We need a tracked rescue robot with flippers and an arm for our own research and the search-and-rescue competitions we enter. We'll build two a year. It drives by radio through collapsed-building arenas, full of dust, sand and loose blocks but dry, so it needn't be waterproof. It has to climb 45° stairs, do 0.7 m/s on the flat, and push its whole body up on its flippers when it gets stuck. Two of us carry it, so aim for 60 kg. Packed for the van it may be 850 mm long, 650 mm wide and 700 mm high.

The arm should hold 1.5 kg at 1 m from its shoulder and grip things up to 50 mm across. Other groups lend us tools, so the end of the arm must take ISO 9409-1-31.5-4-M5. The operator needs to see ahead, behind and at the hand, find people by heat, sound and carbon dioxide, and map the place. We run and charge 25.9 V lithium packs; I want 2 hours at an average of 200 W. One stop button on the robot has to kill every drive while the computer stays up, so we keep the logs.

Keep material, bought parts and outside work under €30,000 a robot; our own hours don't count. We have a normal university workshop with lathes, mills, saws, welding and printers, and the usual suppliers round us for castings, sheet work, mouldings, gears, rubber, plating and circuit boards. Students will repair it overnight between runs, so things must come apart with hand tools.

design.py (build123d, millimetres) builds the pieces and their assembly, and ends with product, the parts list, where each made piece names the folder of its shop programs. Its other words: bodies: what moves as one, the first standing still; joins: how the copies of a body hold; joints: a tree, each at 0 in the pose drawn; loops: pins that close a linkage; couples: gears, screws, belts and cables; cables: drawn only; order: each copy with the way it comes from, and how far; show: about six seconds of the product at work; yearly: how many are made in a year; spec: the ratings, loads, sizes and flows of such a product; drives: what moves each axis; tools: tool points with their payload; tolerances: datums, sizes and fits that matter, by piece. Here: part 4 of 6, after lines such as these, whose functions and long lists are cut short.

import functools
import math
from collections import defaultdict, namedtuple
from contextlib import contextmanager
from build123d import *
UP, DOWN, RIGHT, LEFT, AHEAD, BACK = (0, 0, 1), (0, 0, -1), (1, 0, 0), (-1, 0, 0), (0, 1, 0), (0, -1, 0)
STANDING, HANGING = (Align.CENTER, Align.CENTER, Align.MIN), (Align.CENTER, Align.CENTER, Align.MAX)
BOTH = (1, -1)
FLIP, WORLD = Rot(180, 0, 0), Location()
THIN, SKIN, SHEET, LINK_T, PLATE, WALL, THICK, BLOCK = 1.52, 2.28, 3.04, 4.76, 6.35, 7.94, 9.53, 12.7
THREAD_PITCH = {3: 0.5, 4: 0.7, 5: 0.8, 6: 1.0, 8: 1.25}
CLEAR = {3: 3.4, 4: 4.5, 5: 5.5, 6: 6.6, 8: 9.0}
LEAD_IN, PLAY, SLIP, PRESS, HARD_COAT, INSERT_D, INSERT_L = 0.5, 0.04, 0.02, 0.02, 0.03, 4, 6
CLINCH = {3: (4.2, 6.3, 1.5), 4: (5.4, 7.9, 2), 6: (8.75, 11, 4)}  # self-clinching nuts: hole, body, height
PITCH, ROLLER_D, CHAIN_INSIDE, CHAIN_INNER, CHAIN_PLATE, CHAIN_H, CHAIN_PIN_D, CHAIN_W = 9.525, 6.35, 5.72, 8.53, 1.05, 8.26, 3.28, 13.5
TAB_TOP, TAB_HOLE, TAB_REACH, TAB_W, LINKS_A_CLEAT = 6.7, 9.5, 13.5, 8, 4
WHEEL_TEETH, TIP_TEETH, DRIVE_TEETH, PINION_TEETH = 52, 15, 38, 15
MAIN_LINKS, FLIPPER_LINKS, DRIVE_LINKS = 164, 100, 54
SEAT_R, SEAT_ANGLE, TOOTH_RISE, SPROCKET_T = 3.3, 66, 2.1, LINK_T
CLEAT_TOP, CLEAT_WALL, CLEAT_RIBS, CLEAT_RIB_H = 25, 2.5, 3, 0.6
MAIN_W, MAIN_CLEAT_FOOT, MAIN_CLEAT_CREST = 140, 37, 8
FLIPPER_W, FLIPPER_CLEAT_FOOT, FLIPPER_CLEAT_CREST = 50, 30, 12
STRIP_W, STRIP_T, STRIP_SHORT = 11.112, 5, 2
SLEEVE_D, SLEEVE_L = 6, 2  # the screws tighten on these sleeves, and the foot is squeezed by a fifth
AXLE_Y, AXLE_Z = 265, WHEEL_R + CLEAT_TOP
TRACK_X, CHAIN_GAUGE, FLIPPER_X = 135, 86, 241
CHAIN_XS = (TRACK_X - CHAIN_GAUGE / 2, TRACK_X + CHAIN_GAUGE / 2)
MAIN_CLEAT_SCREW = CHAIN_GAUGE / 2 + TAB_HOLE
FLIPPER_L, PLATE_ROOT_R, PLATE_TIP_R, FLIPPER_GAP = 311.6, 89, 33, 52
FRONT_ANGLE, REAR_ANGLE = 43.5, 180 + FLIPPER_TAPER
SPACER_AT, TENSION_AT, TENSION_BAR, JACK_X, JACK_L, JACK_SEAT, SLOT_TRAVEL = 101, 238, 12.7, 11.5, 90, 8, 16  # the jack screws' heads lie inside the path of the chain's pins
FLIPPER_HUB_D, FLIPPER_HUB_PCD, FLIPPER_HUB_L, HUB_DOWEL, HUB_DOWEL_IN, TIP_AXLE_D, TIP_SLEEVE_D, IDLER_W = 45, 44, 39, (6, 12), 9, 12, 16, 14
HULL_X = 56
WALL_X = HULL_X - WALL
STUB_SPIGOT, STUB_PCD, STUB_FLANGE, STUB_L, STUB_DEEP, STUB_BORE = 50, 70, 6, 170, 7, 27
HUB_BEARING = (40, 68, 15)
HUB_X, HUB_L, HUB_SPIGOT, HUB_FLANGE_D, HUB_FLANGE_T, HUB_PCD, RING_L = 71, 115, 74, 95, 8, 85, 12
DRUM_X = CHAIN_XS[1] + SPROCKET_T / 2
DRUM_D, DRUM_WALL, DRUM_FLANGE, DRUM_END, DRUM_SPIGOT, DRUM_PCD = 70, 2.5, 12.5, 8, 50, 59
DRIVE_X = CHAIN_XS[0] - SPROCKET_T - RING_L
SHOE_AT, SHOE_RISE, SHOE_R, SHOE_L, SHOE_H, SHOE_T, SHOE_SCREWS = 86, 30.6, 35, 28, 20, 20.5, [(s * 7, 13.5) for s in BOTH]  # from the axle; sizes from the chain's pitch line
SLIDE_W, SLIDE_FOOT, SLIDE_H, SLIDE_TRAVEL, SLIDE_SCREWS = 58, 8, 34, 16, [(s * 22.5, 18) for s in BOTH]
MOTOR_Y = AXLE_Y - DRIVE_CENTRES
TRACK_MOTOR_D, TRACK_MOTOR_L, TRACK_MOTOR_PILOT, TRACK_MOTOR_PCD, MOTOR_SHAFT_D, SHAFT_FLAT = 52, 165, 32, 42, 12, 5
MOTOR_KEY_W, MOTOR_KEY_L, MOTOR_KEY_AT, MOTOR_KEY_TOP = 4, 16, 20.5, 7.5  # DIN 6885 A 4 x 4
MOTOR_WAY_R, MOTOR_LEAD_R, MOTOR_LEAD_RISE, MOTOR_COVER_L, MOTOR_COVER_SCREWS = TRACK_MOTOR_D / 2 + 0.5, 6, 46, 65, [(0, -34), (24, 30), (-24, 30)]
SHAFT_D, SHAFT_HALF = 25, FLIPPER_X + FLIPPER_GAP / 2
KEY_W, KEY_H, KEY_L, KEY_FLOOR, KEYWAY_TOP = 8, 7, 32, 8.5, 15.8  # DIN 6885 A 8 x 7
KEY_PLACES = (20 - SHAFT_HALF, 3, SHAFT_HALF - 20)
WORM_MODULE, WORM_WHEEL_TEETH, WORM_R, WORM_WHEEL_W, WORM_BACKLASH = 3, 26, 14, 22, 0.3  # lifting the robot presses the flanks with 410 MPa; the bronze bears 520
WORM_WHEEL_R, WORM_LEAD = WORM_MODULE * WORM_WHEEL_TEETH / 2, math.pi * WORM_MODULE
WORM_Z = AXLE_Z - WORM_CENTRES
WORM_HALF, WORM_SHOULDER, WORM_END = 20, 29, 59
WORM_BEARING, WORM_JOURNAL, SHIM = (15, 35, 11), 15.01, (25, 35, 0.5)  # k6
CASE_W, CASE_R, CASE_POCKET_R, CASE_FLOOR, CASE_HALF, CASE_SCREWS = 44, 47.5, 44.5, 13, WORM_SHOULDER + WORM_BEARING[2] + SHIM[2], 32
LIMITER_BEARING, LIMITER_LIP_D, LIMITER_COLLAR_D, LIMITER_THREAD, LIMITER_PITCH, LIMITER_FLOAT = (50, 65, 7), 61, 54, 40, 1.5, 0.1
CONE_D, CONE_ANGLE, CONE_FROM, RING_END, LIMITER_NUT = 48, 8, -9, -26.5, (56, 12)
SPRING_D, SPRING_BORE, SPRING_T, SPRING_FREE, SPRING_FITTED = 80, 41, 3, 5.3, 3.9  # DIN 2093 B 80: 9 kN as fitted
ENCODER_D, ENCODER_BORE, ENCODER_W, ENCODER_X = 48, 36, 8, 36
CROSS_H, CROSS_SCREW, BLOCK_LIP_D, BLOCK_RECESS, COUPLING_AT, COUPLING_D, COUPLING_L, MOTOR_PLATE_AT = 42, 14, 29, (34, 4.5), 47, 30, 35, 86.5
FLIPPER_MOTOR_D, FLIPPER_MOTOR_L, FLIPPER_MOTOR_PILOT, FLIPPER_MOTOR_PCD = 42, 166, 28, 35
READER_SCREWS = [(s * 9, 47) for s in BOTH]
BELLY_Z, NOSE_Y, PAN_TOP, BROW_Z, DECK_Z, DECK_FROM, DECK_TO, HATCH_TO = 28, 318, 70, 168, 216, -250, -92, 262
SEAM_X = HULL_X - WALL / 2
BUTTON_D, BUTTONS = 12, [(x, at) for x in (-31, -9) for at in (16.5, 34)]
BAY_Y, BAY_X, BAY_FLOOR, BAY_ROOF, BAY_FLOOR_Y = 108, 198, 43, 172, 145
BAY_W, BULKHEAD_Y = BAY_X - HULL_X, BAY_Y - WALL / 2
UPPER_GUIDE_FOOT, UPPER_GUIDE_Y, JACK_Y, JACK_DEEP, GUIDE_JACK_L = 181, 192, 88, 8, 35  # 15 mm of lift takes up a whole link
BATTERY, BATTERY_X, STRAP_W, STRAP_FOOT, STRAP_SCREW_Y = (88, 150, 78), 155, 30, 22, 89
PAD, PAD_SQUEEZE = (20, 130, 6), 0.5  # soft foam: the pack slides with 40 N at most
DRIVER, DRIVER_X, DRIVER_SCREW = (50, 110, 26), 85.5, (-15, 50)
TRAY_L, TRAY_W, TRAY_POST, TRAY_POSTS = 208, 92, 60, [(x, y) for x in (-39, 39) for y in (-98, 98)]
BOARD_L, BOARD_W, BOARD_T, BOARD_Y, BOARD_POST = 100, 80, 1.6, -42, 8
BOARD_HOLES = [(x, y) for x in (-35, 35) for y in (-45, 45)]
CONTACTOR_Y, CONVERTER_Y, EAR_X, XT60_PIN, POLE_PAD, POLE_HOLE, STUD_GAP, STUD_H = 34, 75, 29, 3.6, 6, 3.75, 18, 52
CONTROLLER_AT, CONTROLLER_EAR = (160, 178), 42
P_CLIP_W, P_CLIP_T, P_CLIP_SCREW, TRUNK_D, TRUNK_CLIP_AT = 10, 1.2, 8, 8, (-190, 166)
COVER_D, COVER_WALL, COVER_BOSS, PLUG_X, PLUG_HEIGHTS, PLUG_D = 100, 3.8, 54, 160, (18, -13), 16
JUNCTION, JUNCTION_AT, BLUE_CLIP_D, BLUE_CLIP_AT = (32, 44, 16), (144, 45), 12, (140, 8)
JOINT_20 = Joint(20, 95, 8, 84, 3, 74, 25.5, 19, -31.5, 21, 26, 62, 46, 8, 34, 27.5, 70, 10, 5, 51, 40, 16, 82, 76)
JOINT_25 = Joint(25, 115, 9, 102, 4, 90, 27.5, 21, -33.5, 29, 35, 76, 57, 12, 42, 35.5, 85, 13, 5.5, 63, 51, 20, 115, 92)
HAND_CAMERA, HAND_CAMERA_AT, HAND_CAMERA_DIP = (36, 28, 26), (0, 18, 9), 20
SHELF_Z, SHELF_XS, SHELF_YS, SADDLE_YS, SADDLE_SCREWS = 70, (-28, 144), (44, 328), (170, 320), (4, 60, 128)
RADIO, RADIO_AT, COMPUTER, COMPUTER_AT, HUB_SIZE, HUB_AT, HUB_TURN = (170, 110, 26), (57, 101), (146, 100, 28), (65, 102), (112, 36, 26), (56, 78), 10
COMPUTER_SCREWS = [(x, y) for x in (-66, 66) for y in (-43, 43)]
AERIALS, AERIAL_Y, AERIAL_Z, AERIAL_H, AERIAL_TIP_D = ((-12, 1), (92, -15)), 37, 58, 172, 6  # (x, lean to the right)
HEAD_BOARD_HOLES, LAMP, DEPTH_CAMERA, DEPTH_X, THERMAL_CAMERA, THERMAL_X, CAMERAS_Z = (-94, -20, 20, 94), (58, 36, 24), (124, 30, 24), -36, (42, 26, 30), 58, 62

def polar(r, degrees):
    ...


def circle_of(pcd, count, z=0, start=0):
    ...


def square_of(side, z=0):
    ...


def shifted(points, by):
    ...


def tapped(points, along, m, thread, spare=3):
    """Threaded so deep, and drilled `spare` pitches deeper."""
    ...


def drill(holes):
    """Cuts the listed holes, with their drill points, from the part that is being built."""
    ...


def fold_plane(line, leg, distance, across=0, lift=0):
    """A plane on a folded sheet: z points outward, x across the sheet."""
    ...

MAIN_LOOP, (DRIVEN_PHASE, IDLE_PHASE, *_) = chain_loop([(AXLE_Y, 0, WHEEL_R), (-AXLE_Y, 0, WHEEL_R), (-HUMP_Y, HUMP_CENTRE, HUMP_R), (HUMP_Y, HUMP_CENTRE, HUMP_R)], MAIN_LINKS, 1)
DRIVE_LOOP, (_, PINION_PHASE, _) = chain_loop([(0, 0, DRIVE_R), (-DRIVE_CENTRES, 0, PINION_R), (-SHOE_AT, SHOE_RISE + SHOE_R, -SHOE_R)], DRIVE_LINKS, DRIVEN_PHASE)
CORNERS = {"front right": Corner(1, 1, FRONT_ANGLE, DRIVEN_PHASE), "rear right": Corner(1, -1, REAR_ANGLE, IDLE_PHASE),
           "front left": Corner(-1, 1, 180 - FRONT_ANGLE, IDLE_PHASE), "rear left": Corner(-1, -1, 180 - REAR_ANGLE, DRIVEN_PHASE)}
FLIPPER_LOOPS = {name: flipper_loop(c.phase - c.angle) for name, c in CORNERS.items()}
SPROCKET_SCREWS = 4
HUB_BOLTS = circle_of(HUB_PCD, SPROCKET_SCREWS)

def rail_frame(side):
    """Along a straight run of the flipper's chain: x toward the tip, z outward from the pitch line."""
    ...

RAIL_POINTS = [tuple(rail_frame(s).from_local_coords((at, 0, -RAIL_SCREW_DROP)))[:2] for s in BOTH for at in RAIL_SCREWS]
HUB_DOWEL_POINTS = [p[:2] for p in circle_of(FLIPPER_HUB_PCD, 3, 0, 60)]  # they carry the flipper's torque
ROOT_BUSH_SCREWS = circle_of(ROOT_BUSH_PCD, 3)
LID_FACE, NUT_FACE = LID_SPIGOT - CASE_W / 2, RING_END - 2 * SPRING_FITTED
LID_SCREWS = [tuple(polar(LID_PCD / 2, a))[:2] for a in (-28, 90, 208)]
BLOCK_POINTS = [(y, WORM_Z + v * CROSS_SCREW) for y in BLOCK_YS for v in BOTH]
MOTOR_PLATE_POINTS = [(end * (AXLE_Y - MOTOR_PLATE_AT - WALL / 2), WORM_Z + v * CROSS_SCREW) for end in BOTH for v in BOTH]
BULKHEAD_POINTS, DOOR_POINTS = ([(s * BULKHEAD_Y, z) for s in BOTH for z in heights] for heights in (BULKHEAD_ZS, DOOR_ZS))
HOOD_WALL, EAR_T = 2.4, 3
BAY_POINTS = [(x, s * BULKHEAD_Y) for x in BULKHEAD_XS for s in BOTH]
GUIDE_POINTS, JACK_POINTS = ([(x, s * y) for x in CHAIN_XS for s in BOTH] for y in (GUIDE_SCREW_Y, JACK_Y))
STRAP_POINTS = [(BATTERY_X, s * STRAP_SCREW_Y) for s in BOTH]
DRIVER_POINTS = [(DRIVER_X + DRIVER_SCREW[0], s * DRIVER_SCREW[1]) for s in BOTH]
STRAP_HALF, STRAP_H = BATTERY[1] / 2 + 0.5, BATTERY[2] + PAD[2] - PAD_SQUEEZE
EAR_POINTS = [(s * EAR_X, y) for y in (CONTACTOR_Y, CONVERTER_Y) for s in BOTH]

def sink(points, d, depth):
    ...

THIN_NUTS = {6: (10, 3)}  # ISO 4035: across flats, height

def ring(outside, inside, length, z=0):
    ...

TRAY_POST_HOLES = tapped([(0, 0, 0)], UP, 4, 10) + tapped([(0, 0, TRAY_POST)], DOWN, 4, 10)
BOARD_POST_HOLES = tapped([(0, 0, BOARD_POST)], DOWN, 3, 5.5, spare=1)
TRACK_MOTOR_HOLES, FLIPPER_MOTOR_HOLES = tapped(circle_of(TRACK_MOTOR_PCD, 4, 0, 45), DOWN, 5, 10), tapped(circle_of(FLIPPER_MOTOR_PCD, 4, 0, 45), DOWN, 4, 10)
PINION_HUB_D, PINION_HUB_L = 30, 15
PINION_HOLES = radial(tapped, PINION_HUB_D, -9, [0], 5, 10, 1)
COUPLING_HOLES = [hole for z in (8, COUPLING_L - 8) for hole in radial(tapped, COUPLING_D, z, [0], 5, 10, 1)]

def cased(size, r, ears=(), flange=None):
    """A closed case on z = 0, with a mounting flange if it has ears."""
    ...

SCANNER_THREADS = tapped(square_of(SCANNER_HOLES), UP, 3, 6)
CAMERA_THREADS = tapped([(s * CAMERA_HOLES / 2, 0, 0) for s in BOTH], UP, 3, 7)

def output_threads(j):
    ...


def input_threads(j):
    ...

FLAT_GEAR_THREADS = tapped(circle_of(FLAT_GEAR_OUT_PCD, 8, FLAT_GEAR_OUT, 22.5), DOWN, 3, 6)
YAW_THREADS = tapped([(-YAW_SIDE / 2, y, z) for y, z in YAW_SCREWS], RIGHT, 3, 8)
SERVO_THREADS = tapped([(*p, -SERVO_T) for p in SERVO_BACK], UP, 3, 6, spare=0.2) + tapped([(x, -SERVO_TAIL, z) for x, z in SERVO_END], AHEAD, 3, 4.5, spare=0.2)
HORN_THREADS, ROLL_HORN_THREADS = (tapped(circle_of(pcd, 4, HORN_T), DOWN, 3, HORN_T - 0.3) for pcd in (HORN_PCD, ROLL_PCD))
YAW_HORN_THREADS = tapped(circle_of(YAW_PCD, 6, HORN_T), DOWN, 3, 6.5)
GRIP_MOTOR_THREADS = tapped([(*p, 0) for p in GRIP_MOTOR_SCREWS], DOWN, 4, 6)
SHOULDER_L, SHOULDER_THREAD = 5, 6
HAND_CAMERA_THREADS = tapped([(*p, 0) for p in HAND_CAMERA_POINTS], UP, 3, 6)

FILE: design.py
RADIO_THREADS = tapped([(x - RADIO_AT[0], y - RADIO_AT[1], RADIO[2]) for x, y in shifted(COMPUTER_SCREWS, COMPUTER_AT)], DOWN, 3, 7)
LAMP_THREADS = tapped([(x, 8, LAMP[2]) for x in (-18, 18)], DOWN, 3, 6)
DEPTH_THREADS = tapped([(s * 22.5, 0, 0) for s in BOTH], UP, 3, 6)
AERIAL_STUB = RADIO_AT[1] - RADIO[1] / 2 - AERIAL_Y


def make_hand_camera():
    with BuildPart() as camera:
        add(cased(HAND_CAMERA, 3))
        with Locations(Plane((0, HAND_CAMERA[1] / 2, 15), z_dir=AHEAD)):
            Cylinder(9, 8, align=STANDING)
        drill(HAND_CAMERA_THREADS)
    return camera.part


def make_radio():
    with BuildPart() as radio:
        add(cased(RADIO, 10))
        with Locations(*[Plane((x - RADIO_AT[0], -RADIO[1] / 2, AERIAL_Z - SHELF_Z + RADIO[2]), z_dir=AHEAD) for x, _ in AERIALS]):
            Cylinder(3.2, 12, mode=Mode.SUBTRACT)
        drill(RADIO_THREADS)
    return radio.part


def make_aerial():
    with BuildPart() as aerial:
        with BuildSketch(Plane.XZ):
            Polygon((0, -7), (6.5, -7), (6.5, 60), (5.5, 105), (AERIAL_TIP_D / 2, 130), (AERIAL_TIP_D / 2, AERIAL_H), (0, AERIAL_H), align=None)
        revolve()
        with Locations(Plane((0, 0, 0), z_dir=AHEAD)):
            Cylinder(5, AERIAL_STUB, align=STANDING)
            Cylinder(3.2, AERIAL_STUB + 6, align=STANDING)
    return aerial.part


TIE_Z = AERIAL_H - 14


def make_aerial_tie():
    """Holds the two aerials' tips at their distance."""
    eyes = [Plane((x + TIE_Z * math.tan(math.radians(lean)), 0, 0)).rotated((0, lean, 0)) for x, lean in AERIALS]
    with BuildPart() as tie:
        with Locations(Plane(eyes[0].origin, z_dir=RIGHT)):
            Cylinder(5.5, (eyes[1].origin - eyes[0].origin).length, align=STANDING)
        with Locations(*eyes):
            Cylinder(6, 16)
            Cylinder(AERIAL_TIP_D / 2 + 0.1, 20, mode=Mode.SUBTRACT)
    return tie.part


def make_computer():
    with BuildPart() as computer:
        add(cased(COMPUTER, 3))
        with Locations(*COMPUTER_SCREWS):
            Hole(CLEAR[3] / 2)
        sink([(*p, COMPUTER[2]) for p in COMPUTER_SCREWS], 6.5, 6)
        with Locations(*[(x, -COMPUTER[1] / 2, z) for x, z in ((-44, 21), (-44, 8), (-26, 15))]):  # sockets
            Box(13, 8, 6, mode=Mode.SUBTRACT)
        with Locations(*[(COMPUTER[0] / 2, y, 14) for y in (-24, 0, 24)]):
            Box(8, 18, 15, mode=Mode.SUBTRACT)
    return computer.part


def make_usb_hub():
    with BuildPart() as hub:
        add(cased(HUB_SIZE, 16))
        fillet(hub.faces().filter_by(Axis.Z).edges(), 6)
        with Locations(*[(x, -HUB_SIZE[1] / 2, HUB_SIZE[2] / 2) for x in (-33, -11, 11, 33)]):
            Box(13, 12, 5.5, mode=Mode.SUBTRACT)
    return hub.part


def make_gas_sensor():
    with BuildPart() as sensor:
        add(cased((26, 30, 80), 3))
        with Locations(*[(0, 15, z) for z in (50, 56, 62, 68)]):
            Box(16, 4, 2.5, mode=Mode.SUBTRACT)
        drill(CAMERA_THREADS)
    return sensor.part


def make_lamp():
    with BuildPart() as lamp:
        add(cased(LAMP, 2))
        with Locations(*[(0, -LAMP[1] / 2, z) for z in (6, 18)]):  # cooling ribs
            Box(LAMP[0], 8, 2, mode=Mode.SUBTRACT)
        with Locations(*[Plane((x, LAMP[1] / 2, LAMP[2] / 2), z_dir=AHEAD) for x in (-18, 0, 18)]):
            Cylinder(8, 4, mode=Mode.SUBTRACT)
        drill(LAMP_THREADS)
    return lamp.part


def make_depth_camera():
    with BuildPart() as camera:
        add(cased(DEPTH_CAMERA, 3))
        sink([(x, 0, DEPTH_CAMERA[2]) for x in (-47, -12, 12, 47)], 12, 1)
        drill(DEPTH_THREADS)
    return camera.part


def make_thermal_camera():
    with BuildPart() as camera:
        add(cased(THERMAL_CAMERA, 3))
        Cylinder(9, THERMAL_CAMERA[2] + 8, align=STANDING)
        with Locations(Plane((-6, THERMAL_CAMERA[1] / 2, 11), z_dir=AHEAD)):  # its plug
            Cone(10, 5, 20, align=STANDING)
        drill(CAMERA_THREADS)
    return camera.part


def make_insert():
    return ring(INSERT_D, 3, INSERT_L, -INSERT_L)


def make_clinch_nut(m):
    shank, body, high = CLINCH[m]
    with BuildPart() as nut:
        Cylinder(body / 2, high, align=STANDING)
        Cylinder(shank / 2, 0.9, align=HANGING)
        Hole(m / 2)
    return nut.part


def make_dowel(d, length):
    with BuildPart() as pin:
        Cylinder(d / 2, length, align=STANDING)
        chamfer(pin.edges().filter_by(GeomType.CIRCLE), d / 10)
    return pin.part


def make_cable_clip(d):
    r, bend, end = (d + P_CLIP_T) / 2, 1 + P_CLIP_T / 2, d / 2 + P_CLIP_SCREW + P_CLIP_W / 2
    centre, upper = r + P_CLIP_T / 2, 1.5 * P_CLIP_T + 0.2
    fall = math.degrees(math.asin((centre - upper - bend) / (r + bend)))
    knee = polar(r + bend, fall).X
    with BuildPart() as band:
        with BuildLine(Plane.XZ) as path:
            Line((end, P_CLIP_T / 2), (0, P_CLIP_T / 2))
            CenterArc((0, centre), r, -90, -270 - fall)
            CenterArc((knee, upper + bend), bend, 180 - fall, 90 + fall)
            Line((knee, upper), (end, upper))
        with BuildSketch(Plane((end, 0, P_CLIP_T / 2), x_dir=AHEAD, z_dir=LEFT)):
            Rectangle(P_CLIP_W, P_CLIP_T)
        sweep(path=path.line)
        with Locations((d / 2 + P_CLIP_SCREW, 0)):
            Cylinder(2.2, 10, mode=Mode.SUBTRACT)
        fillet(band.edges().filter_by(Axis.Z).group_by(Axis.X)[-1], 0.4 * P_CLIP_W)
    return band.part


# ---------------------------------------------------------------- the list of pieces
pieces = {}
AL, AL_SHEET, AL_HARD = "aluminium 6061-T6", "aluminium 5052-H32", "aluminium 7075-T6"
BLACK, BRIGHT = "black anodised", "aluminium"


def threads(holes):
    return [{"male": False, "d": h.d, "pitch": THREAD_PITCH[h.d], "from": h.at, "to": Vector(h.at) + Vector(h.along) * h.tap} for h in holes if h.tap]


def thread(male, d, pitch, z0, z1):
    return [{"male": male, "d": d, "pitch": pitch, "from": (0, 0, z0), "to": (0, 0, z1)}]


def made(material, finish, *names):
    pieces.update({name: {"folder": name.lower().replace(" ", "_"), "material": material, "finish": finish} for name in names})


def bought(unit, *parts):
    """parts: (name, material, finish, grams), and its threads if it has any."""
    for name, material, finish, grams, *cut in parts:
        pieces[name] = {"bought": unit, "material": material, "finish": finish, "grams": grams, **({"threads": cut[0]} if cut else {})}


made("rubber EPDM", "#464846 rubber", "Main cleat", "Flipper cleat")
made(AL, BRIGHT, "Main strip", "Flipper strip", "Track hub", "Gear case", "Gear lid", "Spacer ring", "Flipper spacer", "Tension bar", "Tip sleeve", "Motor plate", "Electronics tray", "Nut bar")
made(AL_HARD, BLACK, "Stub", "Main sprocket", "Flipper sprocket", "Drive sprocket")
made(AL, BLACK, "Right wall", "Left wall", "Bulkhead", "Bay floor", "Bay roof")
made(AL_SHEET, BLACK, "Floor pan", "Rear wall", "Front wall", "Hatch", "Side panel", "Battery door", "Battery strap")
made(AL, "#8d8c8a paint", "Outer flipper plate", "Inner flipper plate")
made("acetal (POM)", "black plastic", "Lower guide", "Upper guide", "Flipper rail", "Chain shoe", "Root bush")
made(AL_HARD, BRIGHT, "Bearing block", "Shoe slide")
made(AL, "#3a3a38 hard anodised", "Sprocket drum")
made(AL_HARD, "#3a3a38 hard anodised", "Flipper shaft", "Flipper hub")
made("steel C45", "blackened steel", "Tip axle", "Limiter hub", "Pressure ring")
made("FR4", "green", "Power board")
made("foam", "black rubber", "Battery pad", "Filter mat")
made("PA12", "black plastic", "Fan hood", "Scanner pedestal", "Motor cover")

bought(f"roller chain 06B-1 with K1 tabs, {MAIN_LINKS} pitches", ("Main chain", "steel", "steel", 720))
for corner in CORNERS:
    bought(f"roller chain 06B-1 with K1 tabs, {FLIPPER_LINKS} pitches", (f"Flipper chain {corner}", "steel", "steel", 440))
bought(f"roller chain 06B-1, simplex, {DRIVE_LINKS} pitches", ("Drive chain", "steel", "steel", 210))
bought("sprocket 06B-1, 15 teeth, with hub, bore 12 with keyway", ("Pinion", "steel C45", "steel", 115, threads(PINION_HOLES)))
bought("idler sprocket 06B-1, 15 teeth, on a sealed ball bearing, bore 12", ("Tip sprocket", "steel C45", "steel", 70), ("Tip sprocket inner ring", "bearing steel", "steel", 18))
bought("ball bearing 6008-2RS, 40 x 68 x 15", ("Hub bearing inner ring", "bearing steel", "steel", 70), ("Hub bearing outer ring", "bearing steel", "steel", 120))
bought("worm gear set, centres 53, module 3, 26 to 1, hardened and ground worm, throated CuSn12Ni wheel, ends and bore finished to drawing",
       ("Worm", "case-hardening steel 16MnCr5", "ground steel", 290), ("Worm wheel", "phosphor bronze", "bronze", 610))
bought("angular contact ball bearing 7202-2RS, 15 x 35 x 11", ("Worm bearing inner ring", "bearing steel", "steel", 15), ("Worm bearing outer ring", "bearing steel", "steel", 30))
bought("shim ring 25 x 35 x 0.5, steel, DIN 988", ("Worm shim", "steel", "steel", 1.8))
bought("ball bearing 6810-2RS, 50 x 65 x 7", ("Limiter bearing inner ring", "bearing steel", "steel", 22), ("Limiter bearing outer ring", "bearing steel", "steel", 30))
bought(f"disc spring DIN 2093 B, 80 x 41 x 3, 10500 N, free height {SPRING_FREE}", ("Disc spring", "spring steel", "blackened steel", 87))
bought("self-locking slotted nut M40x1.5, 56 x 12", ("Limiter nut", "steel", "zinc steel", 95, thread(False, LIMITER_THREAD, LIMITER_PITCH, 0, LIMITER_NUT[1])))
bought("aluminium round spacer M3 x 2, plain, outside 6", ("Cleat sleeve", "aluminium", "aluminium", 0.11))
bought("planetary gear motor 52 mm, 24 V 400 W, brushless, 26 to 1, 255 rpm, 12.5 N m, with encoder and spring brake",
       ("Track motor", "steel", "black paint", 1910, threads(TRACK_MOTOR_HOLES)), ("Track motor shaft", "steel", "steel", 40))
bought("planetary gear motor 42 mm, 24 V 150 W, brushless, 80 to 1, 86 rpm, 10.2 N m, with encoder and spring brake",
       ("Flipper motor", "steel", "black paint", 1010, threads(FLIPPER_MOTOR_HOLES)), ("Flipper motor shaft", "steel", "steel", 32))
bought("jaw coupling 30 x 35, bores 12, 12.5 N m", ("Worm coupling", "aluminium", "aluminium", 50, threads(COUPLING_HOLES)))
bought("magnetic encoder ring and reader 48, bore 36, absolute", ("Flipper encoder ring", "aluminium", "grey steel", 22), ("Flipper encoder reader", "aluminium", "black plastic", 12))
bought("flanged plain bush 25 x 28 x 21.5, flange 35, plastic", ("Shaft bush", "filled pa6 with solid lubricant", "dark grey plastic", 4.65))
bought("shaft circlip DIN 471 40 x 1.75, groove 37.5 x 1.85", ("Circlip", "spring steel", "blackened steel", 6))
bought("parallel key DIN6885 A 8 x 7 x 32, steel C45", ("Parallel key", "steel C45", "steel", 13.3))
bought("hexagon standoff M4 x 60, female-female, 7 across flats, aluminium", ("Tray post", "aluminium", "aluminium", 6.3, threads(TRAY_POST_HOLES)))
bought("hexagon standoff M3 x 8, male-female, 5.5 across flats, brass", ("Board post", "brass", "brass", 1.8, threads(BOARD_POST_HOLES) + thread(True, 3, 0.5, 0, -6)))
bought("lithium-ion battery pack 25.9 V 10 Ah 40 A, with protection board, thermistor, grip and XT90 socket", ("Battery", "lithium cells", "blue plastic", 1650))
bought("two-channel brushless motor driver 24 V, 2 x 25 A, with encoder inputs, two brake outputs and CAN", ("Motor driver", "aluminium", "aluminium", 140))
bought("DC contactor, two poles of 50 A, coil 24 V 3 W", ("Contactor", "PBT", "black plastic", 170))
bought("DC-DC converter 24 V to 12 V 8 A", ("Converter", "aluminium", "aluminium", 80))
bought("motion controller with inertial unit, CAN and USB, 5 V 2 W", ("Controller", "ABS", "dark grey plastic", 70))
bought("powered USB hub, 4 ports, with mounting ears, 5 V", ("Sensor hub", "ABS", "dark grey plastic", 55))
bought("axial fan 50 x 50 x 10, 12 V 1 W", ("Fan", "PBT", "black plastic", 18))
bought("emergency stop button 22 mm, short body, 30 mm head, twist release, 2 NC", ("Stop button body", "pa6", "#e8c020 plastic", 30, thread(True, 22, 1.5, -0.5, -13)),
       ("Stop button head", "pa6", "#d8242c plastic", 9), ("Stop button nut", "pa6", "grey plastic", 4, thread(False, 22, 1.5, 0, 6)))
bought("latching panel push button 12 mm, raised, 2 A", ("Push button", "stainless steel", "stainless steel", 8, thread(True, BUTTON_D, 0.75, 0, -12)),
       ("Push button nut", "brass", "nickel", 1, thread(False, BUTTON_D, 0.75, 0, 2.5)))
bought("laser scanner 50 x 50 x 72, 240 degrees, 5 V 2.5 W", ("Scanner base", "aluminium", "#d6d6cc paint", 110, threads(SCANNER_THREADS)), ("Scanner window", "PC", "black plastic", 50),
       ("Scanner socket", "PBT", "black plastic", 2))
bought("wide-angle camera 26 x 26, 5 V 1 W", ("Camera", "ABS", "black plastic", 25, threads(CAMERA_THREADS)))
for d, grams in ((TRUNK_D, 0.7), (BLUE_CLIP_D, 1)):
    bought(f"nylon P-clip {d} mm, 10 wide, M4, black", (f"Cable clip {d}", "pa6", "black plastic", grams))
pieces["Insert"] = {"bought": f"INSERT M3x{INSERT_L}"}

made(AL, BRIGHT, "Shoulder guard", "Shoulder disc", "Elbow can", "Elbow spool", "Tube clamp", "Upper arm tube", "Forearm tube",
     "Shelf saddle", "Shelf", "Driver saddle", "Wrist disc", "Wrist plate", "Yaw plate", "Roll housing", "Tool flange", "Gripper back", "Palm", "Jaw")
made(AL, "#8f8672 anodised", "Joint housing 25")
made(AL, BLACK, "Base deck", "Base socket", "Joint housing 20", "Turntable")
made(AL_HARD, BRIGHT, "Rotor shaft 20", "Rotor shaft 25", "Driven crank", "Idle crank", "Jaw link")
made("PA12", "#f2468e plastic", "Shoulder cover")
made("PA12", "#a8443c plastic", "Aerial tie")
made("PA12", "white plastic", "Wrist cover", "Pan cover", "Neck")
made("PA12", "#c9cdcd plastic", "Hand hood")
made("PA12", "#6e6f73 plastic", "Head frame")
made("PA12", "black plastic", "Cable post", "Tube bush", "Clamp bush", "Flange bush", "Liner spider", "Cable duct")
made("rubber NBR", "black rubber", "Jaw pad")
made("FR4", "green", "Head board")
made("phenolic laminate", "brown plastic", "Cable liner", "Encoder tube")
for j, series, torque, reducer_grams, motor_torque, motor_grams in ((JOINT_20, "standard", 40, (938, 276, 120), 0.75, (195, 72)), (JOINT_25, "high-torque", 87, (1428, 420, 200), 1.4, (336, 120))):
    bought(f"strain wave reducer, {series} hollow unit {j.size}, 160 to 1, {torque} N m, bore {j.bore}", (f"Reducer housing {j.size}", "alloy steel", "blackened steel" if j is JOINT_20 else "#8f8672 paint", reducer_grams[0]),
           (f"Reducer output {j.size}", "bearing steel", "bright steel", reducer_grams[1], threads(output_threads(j))),
           (f"Reducer input {j.size}", "alloy steel", "bright steel", reducer_grams[2], threads(input_threads(j))))
    bought(f"frameless torque motor {j.stator} x {j.stack}, bore {j.rotor_bore}, {motor_torque} N m, 24 V winding",
           (f"Stator {j.size}", "laminated steel and copper", "copper", motor_grams[0]), (f"Rotor {j.size}", "steel ring with neodymium magnets", "nickel", motor_grams[1]))
bought("ball bearing 6804-2RS, 20 x 32 x 7", ("Tail bearing inner ring", "bearing steel", "steel", 7), ("Tail bearing outer ring", "bearing steel", "steel", 11))
bought("hollow spring-applied brake 1 N m, 24 V 7 W, bore 20, 56 x 18", ("Brake body", "steel", "zinc steel", 170), ("Brake disc", "steel with linings", "blackened steel", 15))
bought("magnetic encoder ring 34, bore 20, absolute in one turn", ("Joint encoder ring", "steel", "grey steel", 12))
bought("magnetic encoder ring 22, for a 9/16 inch shaft, absolute in one turn", ("Output encoder ring", "steel", "grey steel", 5))
bought("round servo driver 24 V 20 A, with two encoder readers, brake output and CAN", ("Joint driver", "FR4", "green", 35))
bought("circular connector M16, 8 poles, 15 A, socket with plug", ("Shoulder plug", "brass", "nickel", 45, thread(True, PLUG_D, 1, 0, -10)), ("Shoulder plug nut", "brass", "nickel", 3, thread(False, PLUG_D, 1, 0, 3)))
bought("potted junction box 32 x 44 x 16, with keyed sockets, 25 A, and USB feed-through", ("Junction box", "PA6", "black plastic", 30, threads(CAMERA_THREADS)))
bought("bonded vent ring 16, with gauze", ("Breather", "stainless steel", "stainless steel", 5))
bought("strain wave reducer, flat unit 17, 100 to 1, 16 N m", ("Wrist reducer housing", "alloy steel", "grey steel", 230),
       ("Wrist reducer output", "bearing steel", "bright steel", 150, threads(FLAT_GEAR_THREADS)), ("Wrist reducer input", "alloy steel", "bright steel", 25))
bought("stepper motor NEMA 23, 56 x 41, D shaft 6.35, 0.55 N m, 2.8 A, with spring brake 0.3 N m, multi-turn encoder and socket",
       ("Stepper", "steel", "#a9a59e paint", 470), ("Stepper brake", "steel", "#a9a59e paint", 210), ("Stepper shaft", "stainless steel 303", "ground steel", 6))
bought("stepper driver 24 V 4 A, with encoder input, brake output and CAN", ("Stepper driver", "aluminium", "aluminium", 80))
bought("strain wave servo 42 x 42 x 84, 24 V 20 W, 5.1 N m, with crossed roller output, spring brake, absolute encoder and CAN",
       ("Yaw servo", "aluminium", "black paint", 340, threads(YAW_THREADS)), ("Yaw horn", "bearing steel", "bright steel", 80, threads(YAW_HORN_THREADS)))
for use, bus, holes in (("Roll", "CAN", ROLL_HORN_THREADS), ("Head", "RS-485", HORN_THREADS)):
    bought(f"bus servo 40 x 62 x 41, 24 V 15 W, 3 N m, absolute encoder, {bus}", (f"{use} servo", "PA6", "black plastic", 150, threads(SERVO_THREADS)),
           (f"{use} horn", "aluminium", "aluminium", 12, threads(holes)))
bought("crossed roller bearing 40 x 51 x 5", ("Roll bearing inner ring", "bearing steel", "steel", 12), ("Roll bearing outer ring", "bearing steel", "steel", 15))
bought("through-bore pancake slip ring 72 x 12, bore 40, 6 circuits of 3 A", ("Slip ring stator", "PBT", "black plastic", 40), ("Slip ring rotor", "PBT", "black plastic", 25))
bought("worm gear motor 24 V 10 rpm, 3.5 N m, 58 x 40, shaft 8 mm, with encoder", ("Gripper gearbox", "zinc alloy", "zinc alloy", 230, threads(GRIP_MOTOR_THREADS)),
       ("Gripper motor", "nickel steel", "nickel", 160), ("Gripper encoder", "PBT", "black plastic", 8), ("Gripper motor shaft", "steel", "steel", 18.7))
bought("ball bearing MR148-ZZ, 8 x 14 x 4", ("Grip bearing inner ring", "bearing steel", "steel", 0.8), ("Grip bearing outer ring", "bearing steel", "steel", 1.4))
bought("shoulder screw 5 x 5, M4 x 6, stainless", ("Pivot screw", "stainless steel", "stainless steel", 3, thread(True, 4, 0.7, 0, -SHOULDER_THREAD)))
bought("DC motor driver 24 V 3 A, with current limit, encoder input and CAN", ("Gripper driver", "ABS", "black plastic", 50))
bought("wide-angle USB camera 36 x 26 x 36, 5 V 1 W", ("Hand camera", "ABS", "black plastic", 35, threads(HAND_CAMERA_THREADS)))
bought("wireless LAN router 5 GHz, 12 V 6 W", ("Radio", "ABS", "#2e302e plastic", 220, threads(RADIO_THREADS)))
bought("dipole aerial 5 GHz, 180 long, RP-SMA plug", ("Aerial", "ABS", "#2e302e plastic", 20))
bought("fanless computer 146 x 100 x 28, 12 V 20 W", ("Computer", "aluminium", "#c4c0b6 paint", 380))
bought("USB hub, 4 ports, 5 V", ("USB hub", "ABS", "white plastic", 55))
bought("carbon dioxide sensor with microphone, 5 V", ("Gas sensor", "ABS", "#d8d8d2 plastic", 35, threads(CAMERA_THREADS)))
bought("LED lamp 24 V 4 W", ("Lamp", "aluminium", "black paint", 45, threads(LAMP_THREADS)))
bought("depth camera 124 x 30 x 24, 5 V 3 W", ("Depth camera", "aluminium", "#6e6f73 paint", 100, threads(DEPTH_THREADS)))
bought("thermal camera 42 x 26 x 38, 5 V 1 W", ("Thermal camera", "aluminium", "#5c5a58 paint", 45, threads(CAMERA_THREADS)))


# ---------------------------------------------------------------- where each copy sits, in the order of assembly
places, bodies, joins, joints, loops, couples, drives = defaultdict(list), {"hull": []}, [], [], [], [], []
benches = [[]]  # the order of assembly, and the groups that are being built aside
SIDE_VIEW = Plane.YZ.location
SCREW_KINDS = {"Button screw": "ISO7380", "Cap screw": "ISO4762", "Set screw": "ISO4026", "Hexagon screw": "ISO4017"}


def spot(frame, point=(0, 0, 0)):
    return [round(v, 4) for v in (frame * Pos(*point)).position]


def way(frame, direction=UP):
    return [round(v, 7) for v in (frame * Pos(*direction)).position - frame.position]


def copy(piece, place, body):
    places[piece].append(place)
    bodies.setdefault(body, []).append(f"{piece}-{len(places[piece])}")
    return bodies[body][-1]


def step(copies, direction, travel, *then):
    """The copies come from that direction; `then` are further moves of their way out."""
    route = {"path": [[travel * v for v in direction], *then]} if then else {"from": direction, "travel": travel}
    benches[-1].append({"put": list(copies), **(route if any("put" in s for s in benches[-1]) else {})})
    return copies


def put(piece, place, body, comes=UP, travel=60, **joined):
    """One copy in a step of its own. It comes from that direction of its own frame; glue=, press= and so on name what it is joined to."""
    name, = step([copy(piece, place, body)], way(place, comes), travel)
    joins.extend([name, other, kind] for kind, other in joined.items())
    return name


def put_unit(place, *parts, comes=UP, travel=60):
    """The parts of a bought unit, each as (piece, body) or (piece, body, its turn in the unit)."""
    return step([copy(piece, place * Rot(0, 0, *turn or [0]), body) for piece, body, *turn in parts], way(place, comes), travel)


def screws(kind, m, length, frame, points, body, z=0, travel=None, then=()):
    """A pattern of screws whose heads bear on the height z of the frame. `then` are further moves on their way out."""
    piece = f"{kind} M{m}x{length}"
    pieces[piece] = {"bought": f"{SCREW_KINDS[kind]} M{m}x{length}", "finish": "stainless steel"}
    return step([copy(piece, frame * Pos(p[0], p[1], z), body) for p in map(tuple, points)], way(frame), travel or length + 2, *then)


def screw_into(kind, m, length, frame, hole, body, proud=0):
    """One screw in a listed hole; its head bears `proud` above the hole's mouth."""
    return screws(kind, m, length, frame * Plane(hole.at, z_dir=-Vector(hole.along)).location, [(0, 0)], body, proud)


def nuts(m, frame, points, body, z=0, travel=40):
    pieces[f"Thin nut M{m}"] = {"bought": f"ISO4035 M{m}"}
    return step([copy(f"Thin nut M{m}", frame * Pos(*p, z), body) for p in points], way(frame), travel)


def dowel(size, place, body, into):
    pieces["Dowel {}x{}".format(*size)] = {"bought": "ISO2338 {}x{}".format(*size)}
    put("Dowel {}x{}".format(*size), place, body, travel=size[1], press=into)


def clinch_nuts(m, frame, points, into):
    pieces[f"Clinch nut M{m}"] = {"bought": f"CLINCH M{m}"}
    joins.extend([nut, into, "press"] for nut in step([copy(f"Clinch nut M{m}", frame * Pos(p[0], p[1]), "hull") for p in points], way(frame), 8))


def cable_clip(d, frame, body):
    """The cable runs along the frame's y axis."""
    put(f"Cable clip {d}", frame, body, travel=20)
    screws("Button screw", 4, 8, frame, [(d / 2 + P_CLIP_SCREW, 0)], body, 2 * P_CLIP_T + 0.2)


def flipped(points):
    return [(p[0], -p[1]) for p in points]


@contextmanager
def aside(name, direction, travel=100, *then):
    """What is put inside is built on the bench, then fitted as one."""
    benches.append([])
    yield
    steps = benches.pop()
    benches[-1].append({"group": name, "steps": steps})
    step(["@" + name], direction, travel, *then)


def put_with_inserts(piece, place, body, holes):
    with aside(piece.lower(), way(place), 60):
        shell = put(piece, place, body)
        for hole in holes:
            put("Insert", place * Plane(hole.at, z_dir=-Vector(hole.along)).location, body, travel=10, press=shell)  # melted in


def wind(piece, place, body):
    """A chain is laid round its sprockets and closed by its connecting link."""
    benches[-1].append({"put": [copy(piece, place, body)], "in_place": "wound"})
    return bodies[body][-1]


def hinge(name, on, frame, **more):
    """A body that turns about the z axis of the frame; joint and body share the name."""
    joints.append({"name": name, "type": "hinge", "on": on, "moves": more.pop("moves", name), "at": spot(frame), "axis": way(frame), **more})


def bearing(name, place, inner_body, outer_body, **how):
    return put_unit(place, (f"{name} inner ring", inner_body), (f"{name} outer ring", outer_body), **how)


def outward(side, y, z=AXLE_Z):
    """On the centre plane, with z pointing out to that side and y up."""
    return Plane((0, y, z), x_dir=(0, side, 0), z_dir=(side, 0, 0)).location


SIDES, ENDS = {"right": 1, "left": -1}, {"front": (1, FRONT_ANGLE), "rear": (-1, REAR_ANGLE)}
SHAFT_FRAMES = {name: outward(1, end * AXLE_Y) * Rot(0, 0, angle) for name, (end, angle) in ENDS.items()}
KEY_SEAT = Plane((KEY_FLOOR, 0, 0), x_dir=UP, z_dir=RIGHT).location
named = {}  # copies that couples and drives refer to


def fit_torque_limiter(name):
    """The wheel goes into its case on the hub's cone; pressure ring, lid, springs and nut follow from the left."""
    case, frame, body = outward(1, ENDS[name][0] * AXLE_Y), SHAFT_FRAMES[name], f"{name} flippers"
    shell = put("Gear case", case, "hull")
    _, outer = bearing("Limiter bearing", case * Pos(0, 0, CASE_FLOOR), body, "hull", comes=DOWN)
    joins.append([outer, shell, "press"])
    hub = put("Limiter hub", frame, body, DOWN, 100)
    wheel = put("Worm wheel", frame, body, DOWN, 70)
    put("Pressure ring", frame, body, DOWN)
    with aside(f"{name} gear lid", LEFT, 40):
        lid = put("Gear lid", case, "hull")
        _, outer = bearing("Limiter bearing", case * Pos(0, 0, LID_FACE - LIMITER_BEARING[2]), body, "hull")
        joins.append([outer, lid, "press"])
    screws("Button screw", 4, 10, case * FLIP, flipped(LID_SCREWS), "hull", THICK - LID_FACE)
    put("Disc spring", frame * Pos(0, 0, RING_END) * FLIP, body)
    put("Disc spring", frame * Pos(0, 0, NUT_FACE), body, DOWN)
    put("Limiter nut", frame * Pos(0, 0, NUT_FACE) * FLIP, body, travel=15)
    put("Flipper encoder ring", frame * Pos(0, 0, ENCODER_X), body, glue=hub)  # on the hub, so it reads true after a slip
    return shell, wheel


def fit_worm_drive(name):
    """One unit, built and set on the bench. With the floor pan off and the shaft drawn, it comes out downward."""
    end, angle = ENDS[name]
    frame = Plane((0, end * AXLE_Y, WORM_Z), x_dir=UP, z_dir=(0, -end, 0)).location
    across, spin, rotor = frame * Rot(0, 0, 90), end * WORM_WHEEL_TEETH * ((angle - 270) % (360 / WORM_WHEEL_TEETH)), f"{name} worm"
    with aside(f"{name} worm drive", DOWN, 150):
        shell, wheel = fit_torque_limiter(name)
        worm = put("Worm", frame * Rot(0, 0, spin), rotor, travel=90)
        benches[-1][-1].update(lead=WORM_LEAD, at=spot(frame))  # it is screwed into the wheel's throat
        for half in (across, across * FLIP):
            inner, outer = bearing("Worm bearing", half * Pos(0, 0, WORM_SHOULDER), rotor, "hull")
            joins.extend([[inner, worm, "press"], [outer, shell, "glue"]])  # retaining compound, which also seals the bore
            put("Worm shim", half * Pos(0, 0, CASE_HALF - SHIM[2]), "hull")
            put("Bearing block", half * Pos(0, 0, CASE_HALF), "hull")
            screws("Button screw", 4, 16, half, square_of(CASE_SCREWS), "hull", CASE_HALF + THICK)
        coupling = frame * Pos(0, 0, COUPLING_AT) * Rot(0, 0, spin)
        put("Worm coupling", coupling, rotor)
        screw_into("Set screw", 5, 10, coupling, COUPLING_HOLES[0], rotor, SHAFT_FLAT + 10 - COUPLING_D / 2)
        face = frame * Pos(0, 0, MOTOR_PLATE_AT + WALL) * FLIP
        with aside(f"{name} flipper motor", way(frame), 40):
            put("Motor plate", face * Rot(0, 0, 90), "hull")
            motor = put_unit(face, ("Flipper motor", "hull"), ("Flipper motor shaft", rotor, -spin), comes=DOWN)
            screws("Button screw", 4, 16, face, circle_of(FLIPPER_MOTOR_PCD, 4, 0, 45), "hull", WALL)
        screw_into("Set screw", 5, 10, coupling, COUPLING_HOLES[1], rotor, SHAFT_FLAT + 10 - COUPLING_D / 2)
    hinge(f"{name} flippers", "hull", SHAFT_FRAMES[name])
    hinge(rotor, "hull", frame)
    couples.append({"follows": rotor, "drive": f"{name} flippers", "ratio": end * WORM_WHEEL_TEETH, "between": [worm, wheel]})
    drives.append({"joint": f"{name} flippers", "by": motor, "rated": 133, "peak": 140, "speed": 20, "brake": True})  # 10.2 N m x 26, of which the greased worm passes 50 to 55 %; the driver's current limit keeps the peak below the limiter's slip


def fit_on_wall(piece, side):
    inside = outward(-side, *CONTROLLER_AT) * Pos(0, 0, -WALL_X)
    put(piece, inside, "hull")
    screws("Cap screw", 3, 10, inside, [(s * CONTROLLER_EAR, 0) for s in BOTH], "hull", EAR_T)


def fit_frame():
    """The two walls close round the worm drives."""
    put("Right wall", SIDE_VIEW * Pos(0, 0, SEAM_X), "hull")
    for end in BOTH:
        inside = outward(-1, end * AXLE_Y) * Pos(0, 0, -WALL_X)
        put("Flipper encoder reader", inside, "hull")
        screws("Cap screw", 3, 10, inside, READER_SCREWS, "hull", 4)
    fit_on_wall("Controller", 1)
    cable_clip(TRUNK_D, Plane((WALL_X, *TRUNK_CLIP_AT), x_dir=UP, z_dir=LEFT).location, "hull")
    for name in ENDS:
        fit_worm_drive(name)
    for side in BOTH:
        if side < 0:
            with aside("left wall", LEFT, 60):
                put("Left wall", SIDE_VIEW * Pos(0, 0, -SEAM_X), "hull")
                fit_on_wall("Sensor hub", side)
        screws("Button screw", 5, 20, outward(side, 0, 0), BLOCK_POINTS, "hull", HULL_X)
        screws("Button screw", 4, 16, outward(side, 0, 0), MOTOR_PLATE_POINTS, "hull", HULL_X)


def fit_stub(name):
    c = CORNERS[name]
    seat = outward(c.side, c.end * AXLE_Y) * Pos(0, 0, HULL_X)
    with aside(f"{name} stub", way(seat), SHAFT_HALF):
        stub = named[name, "stub"] = put("Stub", seat, "hull")
        put("Shaft bush", seat * Pos(0, 0, STUB_L), "hull", press=stub)  # sold oversize, and drawn as pressed in
        put("Shaft bush", seat * Pos(0, 0, -STUB_DEEP) * FLIP, "hull", press=stub)
    screws("Button screw", 6, 14, seat, circle_of(STUB_PCD, 6), "hull", STUB_FLANGE)


def fit_flipper_shaft(name):
    """The limiter's hub, in its own bearings, leads the shaft into the right stub."""
    frame, body = SHAFT_FRAMES[name], f"{name} flippers"
    fit_stub(f"{name} right")
    with aside(f"{name} shaft", LEFT, 2 * SHAFT_HALF):
        shaft = put("Flipper shaft", frame, body)
        put("Parallel key", frame * Pos(0, 0, KEY_PLACES[1]) * KEY_SEAT, body, press=shaft)
    fit_stub(f"{name} left")
    for z in KEY_PLACES[::2]:
        put("Parallel key", frame * Pos(0, 0, z) * KEY_SEAT, body, travel=15, press=shaft)


def fit_track_motor(name):
    side, rotor = SIDES[name], f"{name} pinion"
    frame = outward(side, side * MOTOR_Y)
    named[f"{name} motor"] = put_unit(frame * Pos(0, 0, WALL_X), ("Track motor", "hull"), ("Track motor shaft", rotor, PINION_PHASE), comes=DOWN, travel=150)
    screws("Button screw", 5, 16, frame, circle_of(TRACK_MOTOR_PCD, 4, 0, 45), "hull", HULL_X)
    place = frame * Pos(0, 0, DRIVE_X) * Rot(0, 0, PINION_PHASE)
    named[rotor] = put("Pinion", place, rotor)
    screw_into("Set screw", 5, 6, place, PINION_HOLES[0], rotor, MOTOR_KEY_TOP + 6 - PINION_HUB_D / 2)
    hinge(rotor, "hull", place)
    tail = outward(-side, side * MOTOR_Y) * Pos(0, 0, HULL_X)
    put("Motor cover", tail, "hull", travel=70)
    screws("Cap screw", 3, 10, tail, MOTOR_COVER_SCREWS, "hull", EAR_T)
    slide = outward(side, side * AXLE_Y) * Pos(-SHOE_AT, SHOE_RISE, HULL_X)
    put("Shoe slide", slide, "hull")
    screws("Hexagon screw", 5, 12, slide, SLIDE_SCREWS, "hull", LINK_T)
    put("Chain shoe", slide * Pos(0, 0, LINK_T), "hull")
    screws("Button screw", 5, 25, slide, SHOE_SCREWS, "hull", LINK_T + SHOE_T)


def screw_skin(line, seam):
    for at in seam:
        screws("Button screw", 4, 10, SIDE_VIEW * fold_plane(line, *at).location, [(s * SEAM_X, 0) for s in BOTH], "hull", SKIN)


def fit_bay(name):
    """The guides and the bay slide into the track's loop from the side."""
    side = SIDES[name]
    frame, out = Rot(0, 0, 0 if side > 0 else 180), (side * 220, 0, 0)
    floor = frame * Pos(0, 0, BAY_FLOOR)
    step([copy("Upper guide", frame * Pos(x, 0, UPPER_GUIDE_FOOT) * SIDE_VIEW, "hull") for x in CHAIN_XS], DOWN, 3, out)
    with aside(f"{name} bay", UP, 2, out):
        put("Bay floor", floor, "hull")
        step([copy("Lower guide", floor * Pos(x, 0, -SHEET) * SIDE_VIEW, "hull") for x in CHAIN_XS], DOWN, 20)
        screws("Cap screw", 3, 10, floor, GUIDE_POINTS, "hull")
        put("Motor driver", floor * Pos(DRIVER_X, 0), "hull")
        screws("Button screw", 3, 6, floor, DRIVER_POINTS, "hull", EAR_T)
        with aside(f"{name} battery strap", UP):
            strap = put("Battery strap", floor * Pos(BATTERY_X, 0) * SIDE_VIEW, "hull")
            put("Battery pad", floor * Pos(BATTERY_X, 0, STRAP_H - PAD[2]), "hull", DOWN, 100, glue=strap)
        screws("Button screw", 3, 5, floor, STRAP_POINTS, "hull", THIN)
        step([copy("Bulkhead", frame * Pos(0, s * BULKHEAD_Y) * Plane.XZ.location, "hull") for s in BOTH], UP, 140)
        screws("Button screw", 4, 10, floor * FLIP, BAY_POINTS, "hull", SHEET)
        roof = put("Bay roof", frame * Pos(0, 0, BAY_ROOF), "hull")
        screws("Button screw", 4, 10, frame, BAY_POINTS, "hull", BAY_ROOF + SKIN)
        clinch_nuts(6, frame * Pos(0, 0, BAY_ROOF + SKIN), JACK_POINTS, roof)
    screws("Button screw", 4, 16, outward(-side, 0, 0), BULKHEAD_POINTS, "hull", -WALL_X)
    with aside(f"{name} jack screws", DOWN, 30, out):  # they lift the upper guides to tension the chains
        screws("Hexagon screw", 6, GUIDE_JACK_L, frame * FLIP, JACK_POINTS, "hull", GUIDE_JACK_L - UPPER_GUIDE_FOOT - JACK_DEEP)
        nuts(6, frame, JACK_POINTS, "hull", BAY_ROOF - THIN_NUTS[6][1])
    put("Battery", floor * Pos(BATTERY_X, 0), "hull", RIGHT, 120)
    face = outward(side, 0, 0) * Pos(0, 0, BAY_X)
    put("Side panel", face, "hull", travel=80)
    screws("Button screw", 4, 10, face, BULKHEAD_POINTS, "hull", THIN)
    put("Battery door", face * Pos(0, 0, THIN), "hull")
    screws("Button screw", 4, 10, face, DOOR_POINTS, "hull", 2 * THIN)

def fit_wheel(name):
    c, body = CORNERS[name], f"{name} wheel"
    axle = outward(c.side, c.end * AXLE_Y) * Rot(0, 0, c.phase)
    with aside(f"{name} hub", way(axle), 200):
        hub = put("Track hub", axle * Pos(0, 0, HUB_X), body)
        for seat in (axle * Pos(0, 0, HUB_X + HUB_BEARING[2]) * FLIP, axle * Pos(0, 0, HUB_X + HUB_L - HUB_BEARING[2])):
            _, outer = bearing("Hub bearing", seat, "hull", body)  # the inner rings slide onto the stub, between its shoulder and the circlip
            joins.append([outer, hub, "press"])
        named[name, 0] = put("Main sprocket", axle * Pos(0, 0, CHAIN_XS[0]), body, DOWN)
        named[name, 1] = put("Main sprocket", axle * Pos(0, 0, CHAIN_XS[1]), body)
        if c.side == c.end:
            put("Spacer ring", axle * Pos(0, 0, DRIVE_X + SPROCKET_T / 2), body, DOWN)
            named[name, "drive"] = put("Drive sprocket", axle * Pos(0, 0, DRIVE_X), body, DOWN)
            screws("Button screw", 5, 30, axle * FLIP, HUB_BOLTS, body, SPROCKET_T / 2 - DRIVE_X)
        else:
            screws("Button screw", 5, 12, axle * FLIP, HUB_BOLTS, body, SPROCKET_T / 2 - CHAIN_XS[0])
    hinge(body, "hull", axle * Pos(0, 0, TRACK_X))


def fit_drum(name):
    c, body = CORNERS[name], f"{name} wheel"
    axle = outward(c.side, c.end * AXLE_Y) * Rot(0, 0, c.phase)
    put("Circlip", axle * Pos(0, 0, HUB_X + HUB_L), "hull", travel=90, snap=named[name, "stub"])
    put("Sprocket drum", axle * Pos(0, 0, DRUM_X), body, travel=100)
    screws("Button screw", 5, 25, axle, HUB_BOLTS, body, DRUM_X + DRUM_FLANGE)


def fit_cleats(frame, links, kind, width, screw_z, body):
    """Cleats on every tabbed link; two screws through the tabs draw each strip down onto its sleeves."""
    seats = [frame * link for link in links[::LINKS_A_CLEAT]]
    with aside(f"{kind.lower()} cleats from {len(places[kind + ' cleat']) + 1}", way(frame), MAIN_W):
        step([copy(f"{kind} cleat", seat * Pos(0, TAB_TOP), body) for seat in seats], way(frame), MAIN_W)
        step([copy(f"{kind} strip", seat * Pos(0, TAB_TOP + SLEEVE_L + STRIP_T / 2), body) for seat in seats], way(frame), MAIN_W)
        for seat in seats:
            step([copy("Cleat sleeve", seat * Pos(0, TAB_TOP, s * screw_z) * Rot(-90, 0, 0), body) for s in BOTH], way(seat, BACK), 2 * SLEEVE_L, way(frame, (0, 0, MAIN_W)))
    for s in BOTH:
        for seat in seats:
            round_the_end = way(frame, (0, 0, s * (width / 2 - screw_z + 4))), way(seat, (0, 2 * CLEAT_TOP, 0))
            screws("Button screw", 3, 8, seat * Rot(90, 0, 0), [(0, s * screw_z)], body, CHAIN_PLATE - TAB_TOP, then=round_the_end)


def fit_main_track(name):
    """Each wheel slides onto its stub, and the chains are closed round them. The track is turned on by hand, so that each cleat is screwed on in the free upper run."""
    side = SIDES[name]
    driven, idle = (f"{end} {name}" for end in (("front", "rear") if side > 0 else ("rear", "front")))
    for corner in (driven, idle):
        fit_wheel(corner)
        fit_drum(corner)
    belt = wind("Drive chain", outward(side, side * AXLE_Y) * Pos(0, 0, DRIVE_X), "hull")
    chains = [wind("Main chain", outward(side, 0) * Pos(0, 0, x), "hull") for x in CHAIN_XS]  # chains and cleats run round, but count as the hull's
    fit_cleats(outward(side, 0) * Pos(0, 0, TRACK_X), MAIN_LOOP, "Main", MAIN_W, MAIN_CLEAT_SCREW, "hull")
    couples.append({"follows": f"{name} pinion", "drive": f"{driven} wheel", "ratio": DRIVE_TEETH / PINION_TEETH, "between": [named[f"{name} pinion"], named[driven, "drive"]], "belt": belt})
    couples.extend({"follows": f"{idle} wheel", "drive": f"{driven} wheel", "ratio": 1, "between": [named[idle, k], named[driven, k]], "belt": belt} for k, belt in enumerate(chains))
    drives.append({"joint": f"{driven} wheel", "by": named[f"{name} motor"], "rated": 30, "peak": 42, "speed": 600, "brake": True})


def fit_flipper(name):
    c, end = CORNERS[name], name.split()[0]
    body, wheel, tip = f"{end} flippers", f"{name} wheel", f"{name} tip"
    axle = outward(c.side, c.end * AXLE_Y) * Pos(0, 0, FLIPPER_X)
    frame, half = axle * Rot(0, 0, c.angle), FLIPPER_GAP / 2
    links, (_, tip_phase) = FLIPPER_LOOPS[name]

    def plate_screws(face):
        screws("Button screw", 4, 12, face, RAIL_POINTS, body, half + SKIN)
        screws("Button screw", 4, 8, face, [(SPACER_AT, 0), (TENSION_AT, 0)], body, half + SKIN)
        screws("Button screw", 5, 10, face, [(FLIPPER_L, 0)], body, half + SKIN)

    with aside(f"{name} flipper", way(frame), 70):
        root = put("Flipper sprocket", axle * Rot(0, 0, c.phase), wheel)
        _, idler = put_unit(frame * Pos(FLIPPER_L, 0), ("Tip sprocket inner ring", body), ("Tip sprocket", tip, tip_phase))
        belt = wind(f"Flipper chain {name}", frame, body)  # chain and cleats run round, but count as the flipper's
        fit_cleats(frame, links, "Flipper", FLIPPER_W, TAB_HOLE, body)
        for s in BOTH:
            rail = frame * rail_frame(s).location
            step([copy("Flipper rail", rail, body)], way(rail, DOWN), 7, way(frame, (0, 0, 70)))
        put("Tip axle", frame * Pos(FLIPPER_L, 0), body, DOWN)
        put("Tip sleeve", frame * Pos(FLIPPER_L, 0, IDLER_W / 2), body)
        put("Tension bar", frame * Pos(TENSION_AT, 0), body)
        jacks = frame * Plane((TENSION_AT + TENSION_BAR / 2 - JACK_SEAT, 0, 0), x_dir=UP, z_dir=RIGHT).location
        screws("Cap screw", 5, JACK_L, jacks, [(s * JACK_X, 0) for s in BOTH], body, JACK_L)  # threaded up to the head; the axle's end screws lock the setting
        with aside(f"{name} inner plate", way(frame, DOWN), 60):
            put("Inner flipper plate", frame * Pos(0, 0, -half - SKIN), body)
            put("Root bush", frame * Pos(0, 0, -half), body)
            screws("Button screw", 4, 10, frame * FLIP, ROOT_BUSH_SCREWS, body, half + SKIN)
        put("Flipper spacer", frame * Pos(SPACER_AT, 0), body)
        plate_screws(frame * FLIP)
    screws("Button screw", 5, 12, axle * Rot(0, 0, c.phase), circle_of(DRUM_PCD, SPROCKET_SCREWS), wheel, SPROCKET_T / 2, travel=40)
    with aside(f"{name} flipper cover", way(frame), 60):
        hub = put("Flipper hub", frame * Pos(0, 0, half - FLIPPER_HUB_L), body)
        for point in HUB_DOWEL_POINTS:
            dowel(HUB_DOWEL, frame * Pos(*point, half - HUB_DOWEL_IN), body, hub)
        put("Outer flipper plate", frame * Pos(0, 0, half), body)
        screws("Button screw", 4, 10, frame, circle_of(FLIPPER_HUB_PCD, 6, 0, 30), body, half + SKIN)
    screws("Button screw", 8, 16, frame, [(0, 0)], body, half + SKIN)
    plate_screws(frame)
    hinge(tip, body, frame * Pos(FLIPPER_L, 0))
    couples.append({"follows": tip, "drive": wheel, "between": [idler, root], "belt": belt})


TRAY_Z = BELLY_Z + TRAY_POST + SHEET
BOARD_Z = TRAY_Z + BOARD_POST
NOSE = Pos(0, NOSE_Y + SKIN)


def fit_hull_electronics():
    step([copy("Tray post", Pos(*p, BELLY_Z), "hull") for p in TRAY_POSTS], UP, 200)
    screws("Button screw", 4, 10, FLIP, TRAY_POSTS, "hull", SKIN - BELLY_Z)
    with aside("tray", UP, 150):
        put("Electronics tray", Pos(0, 0, TRAY_Z - SHEET), "hull")
        step([copy("Board post", Pos(x, y + BOARD_Y, TRAY_Z), "hull") for x, y in BOARD_HOLES], UP, 20)
        put("Power board", Pos(0, BOARD_Y, BOARD_Z), "hull")
        screws("Button screw", 3, 6, Pos(0, BOARD_Y), BOARD_HOLES, "hull", BOARD_Z + BOARD_T)
        step([copy("Contactor", Pos(0, CONTACTOR_Y, TRAY_Z), "hull"), copy("Converter", Pos(0, CONVERTER_Y, TRAY_Z), "hull")], UP, 60)
        screws("Button screw", 3, 6, WORLD, EAR_POINTS, "hull", TRAY_Z + EAR_T)
    screws("Button screw", 4, 10, WORLD, TRAY_POSTS, "hull", TRAY_Z)
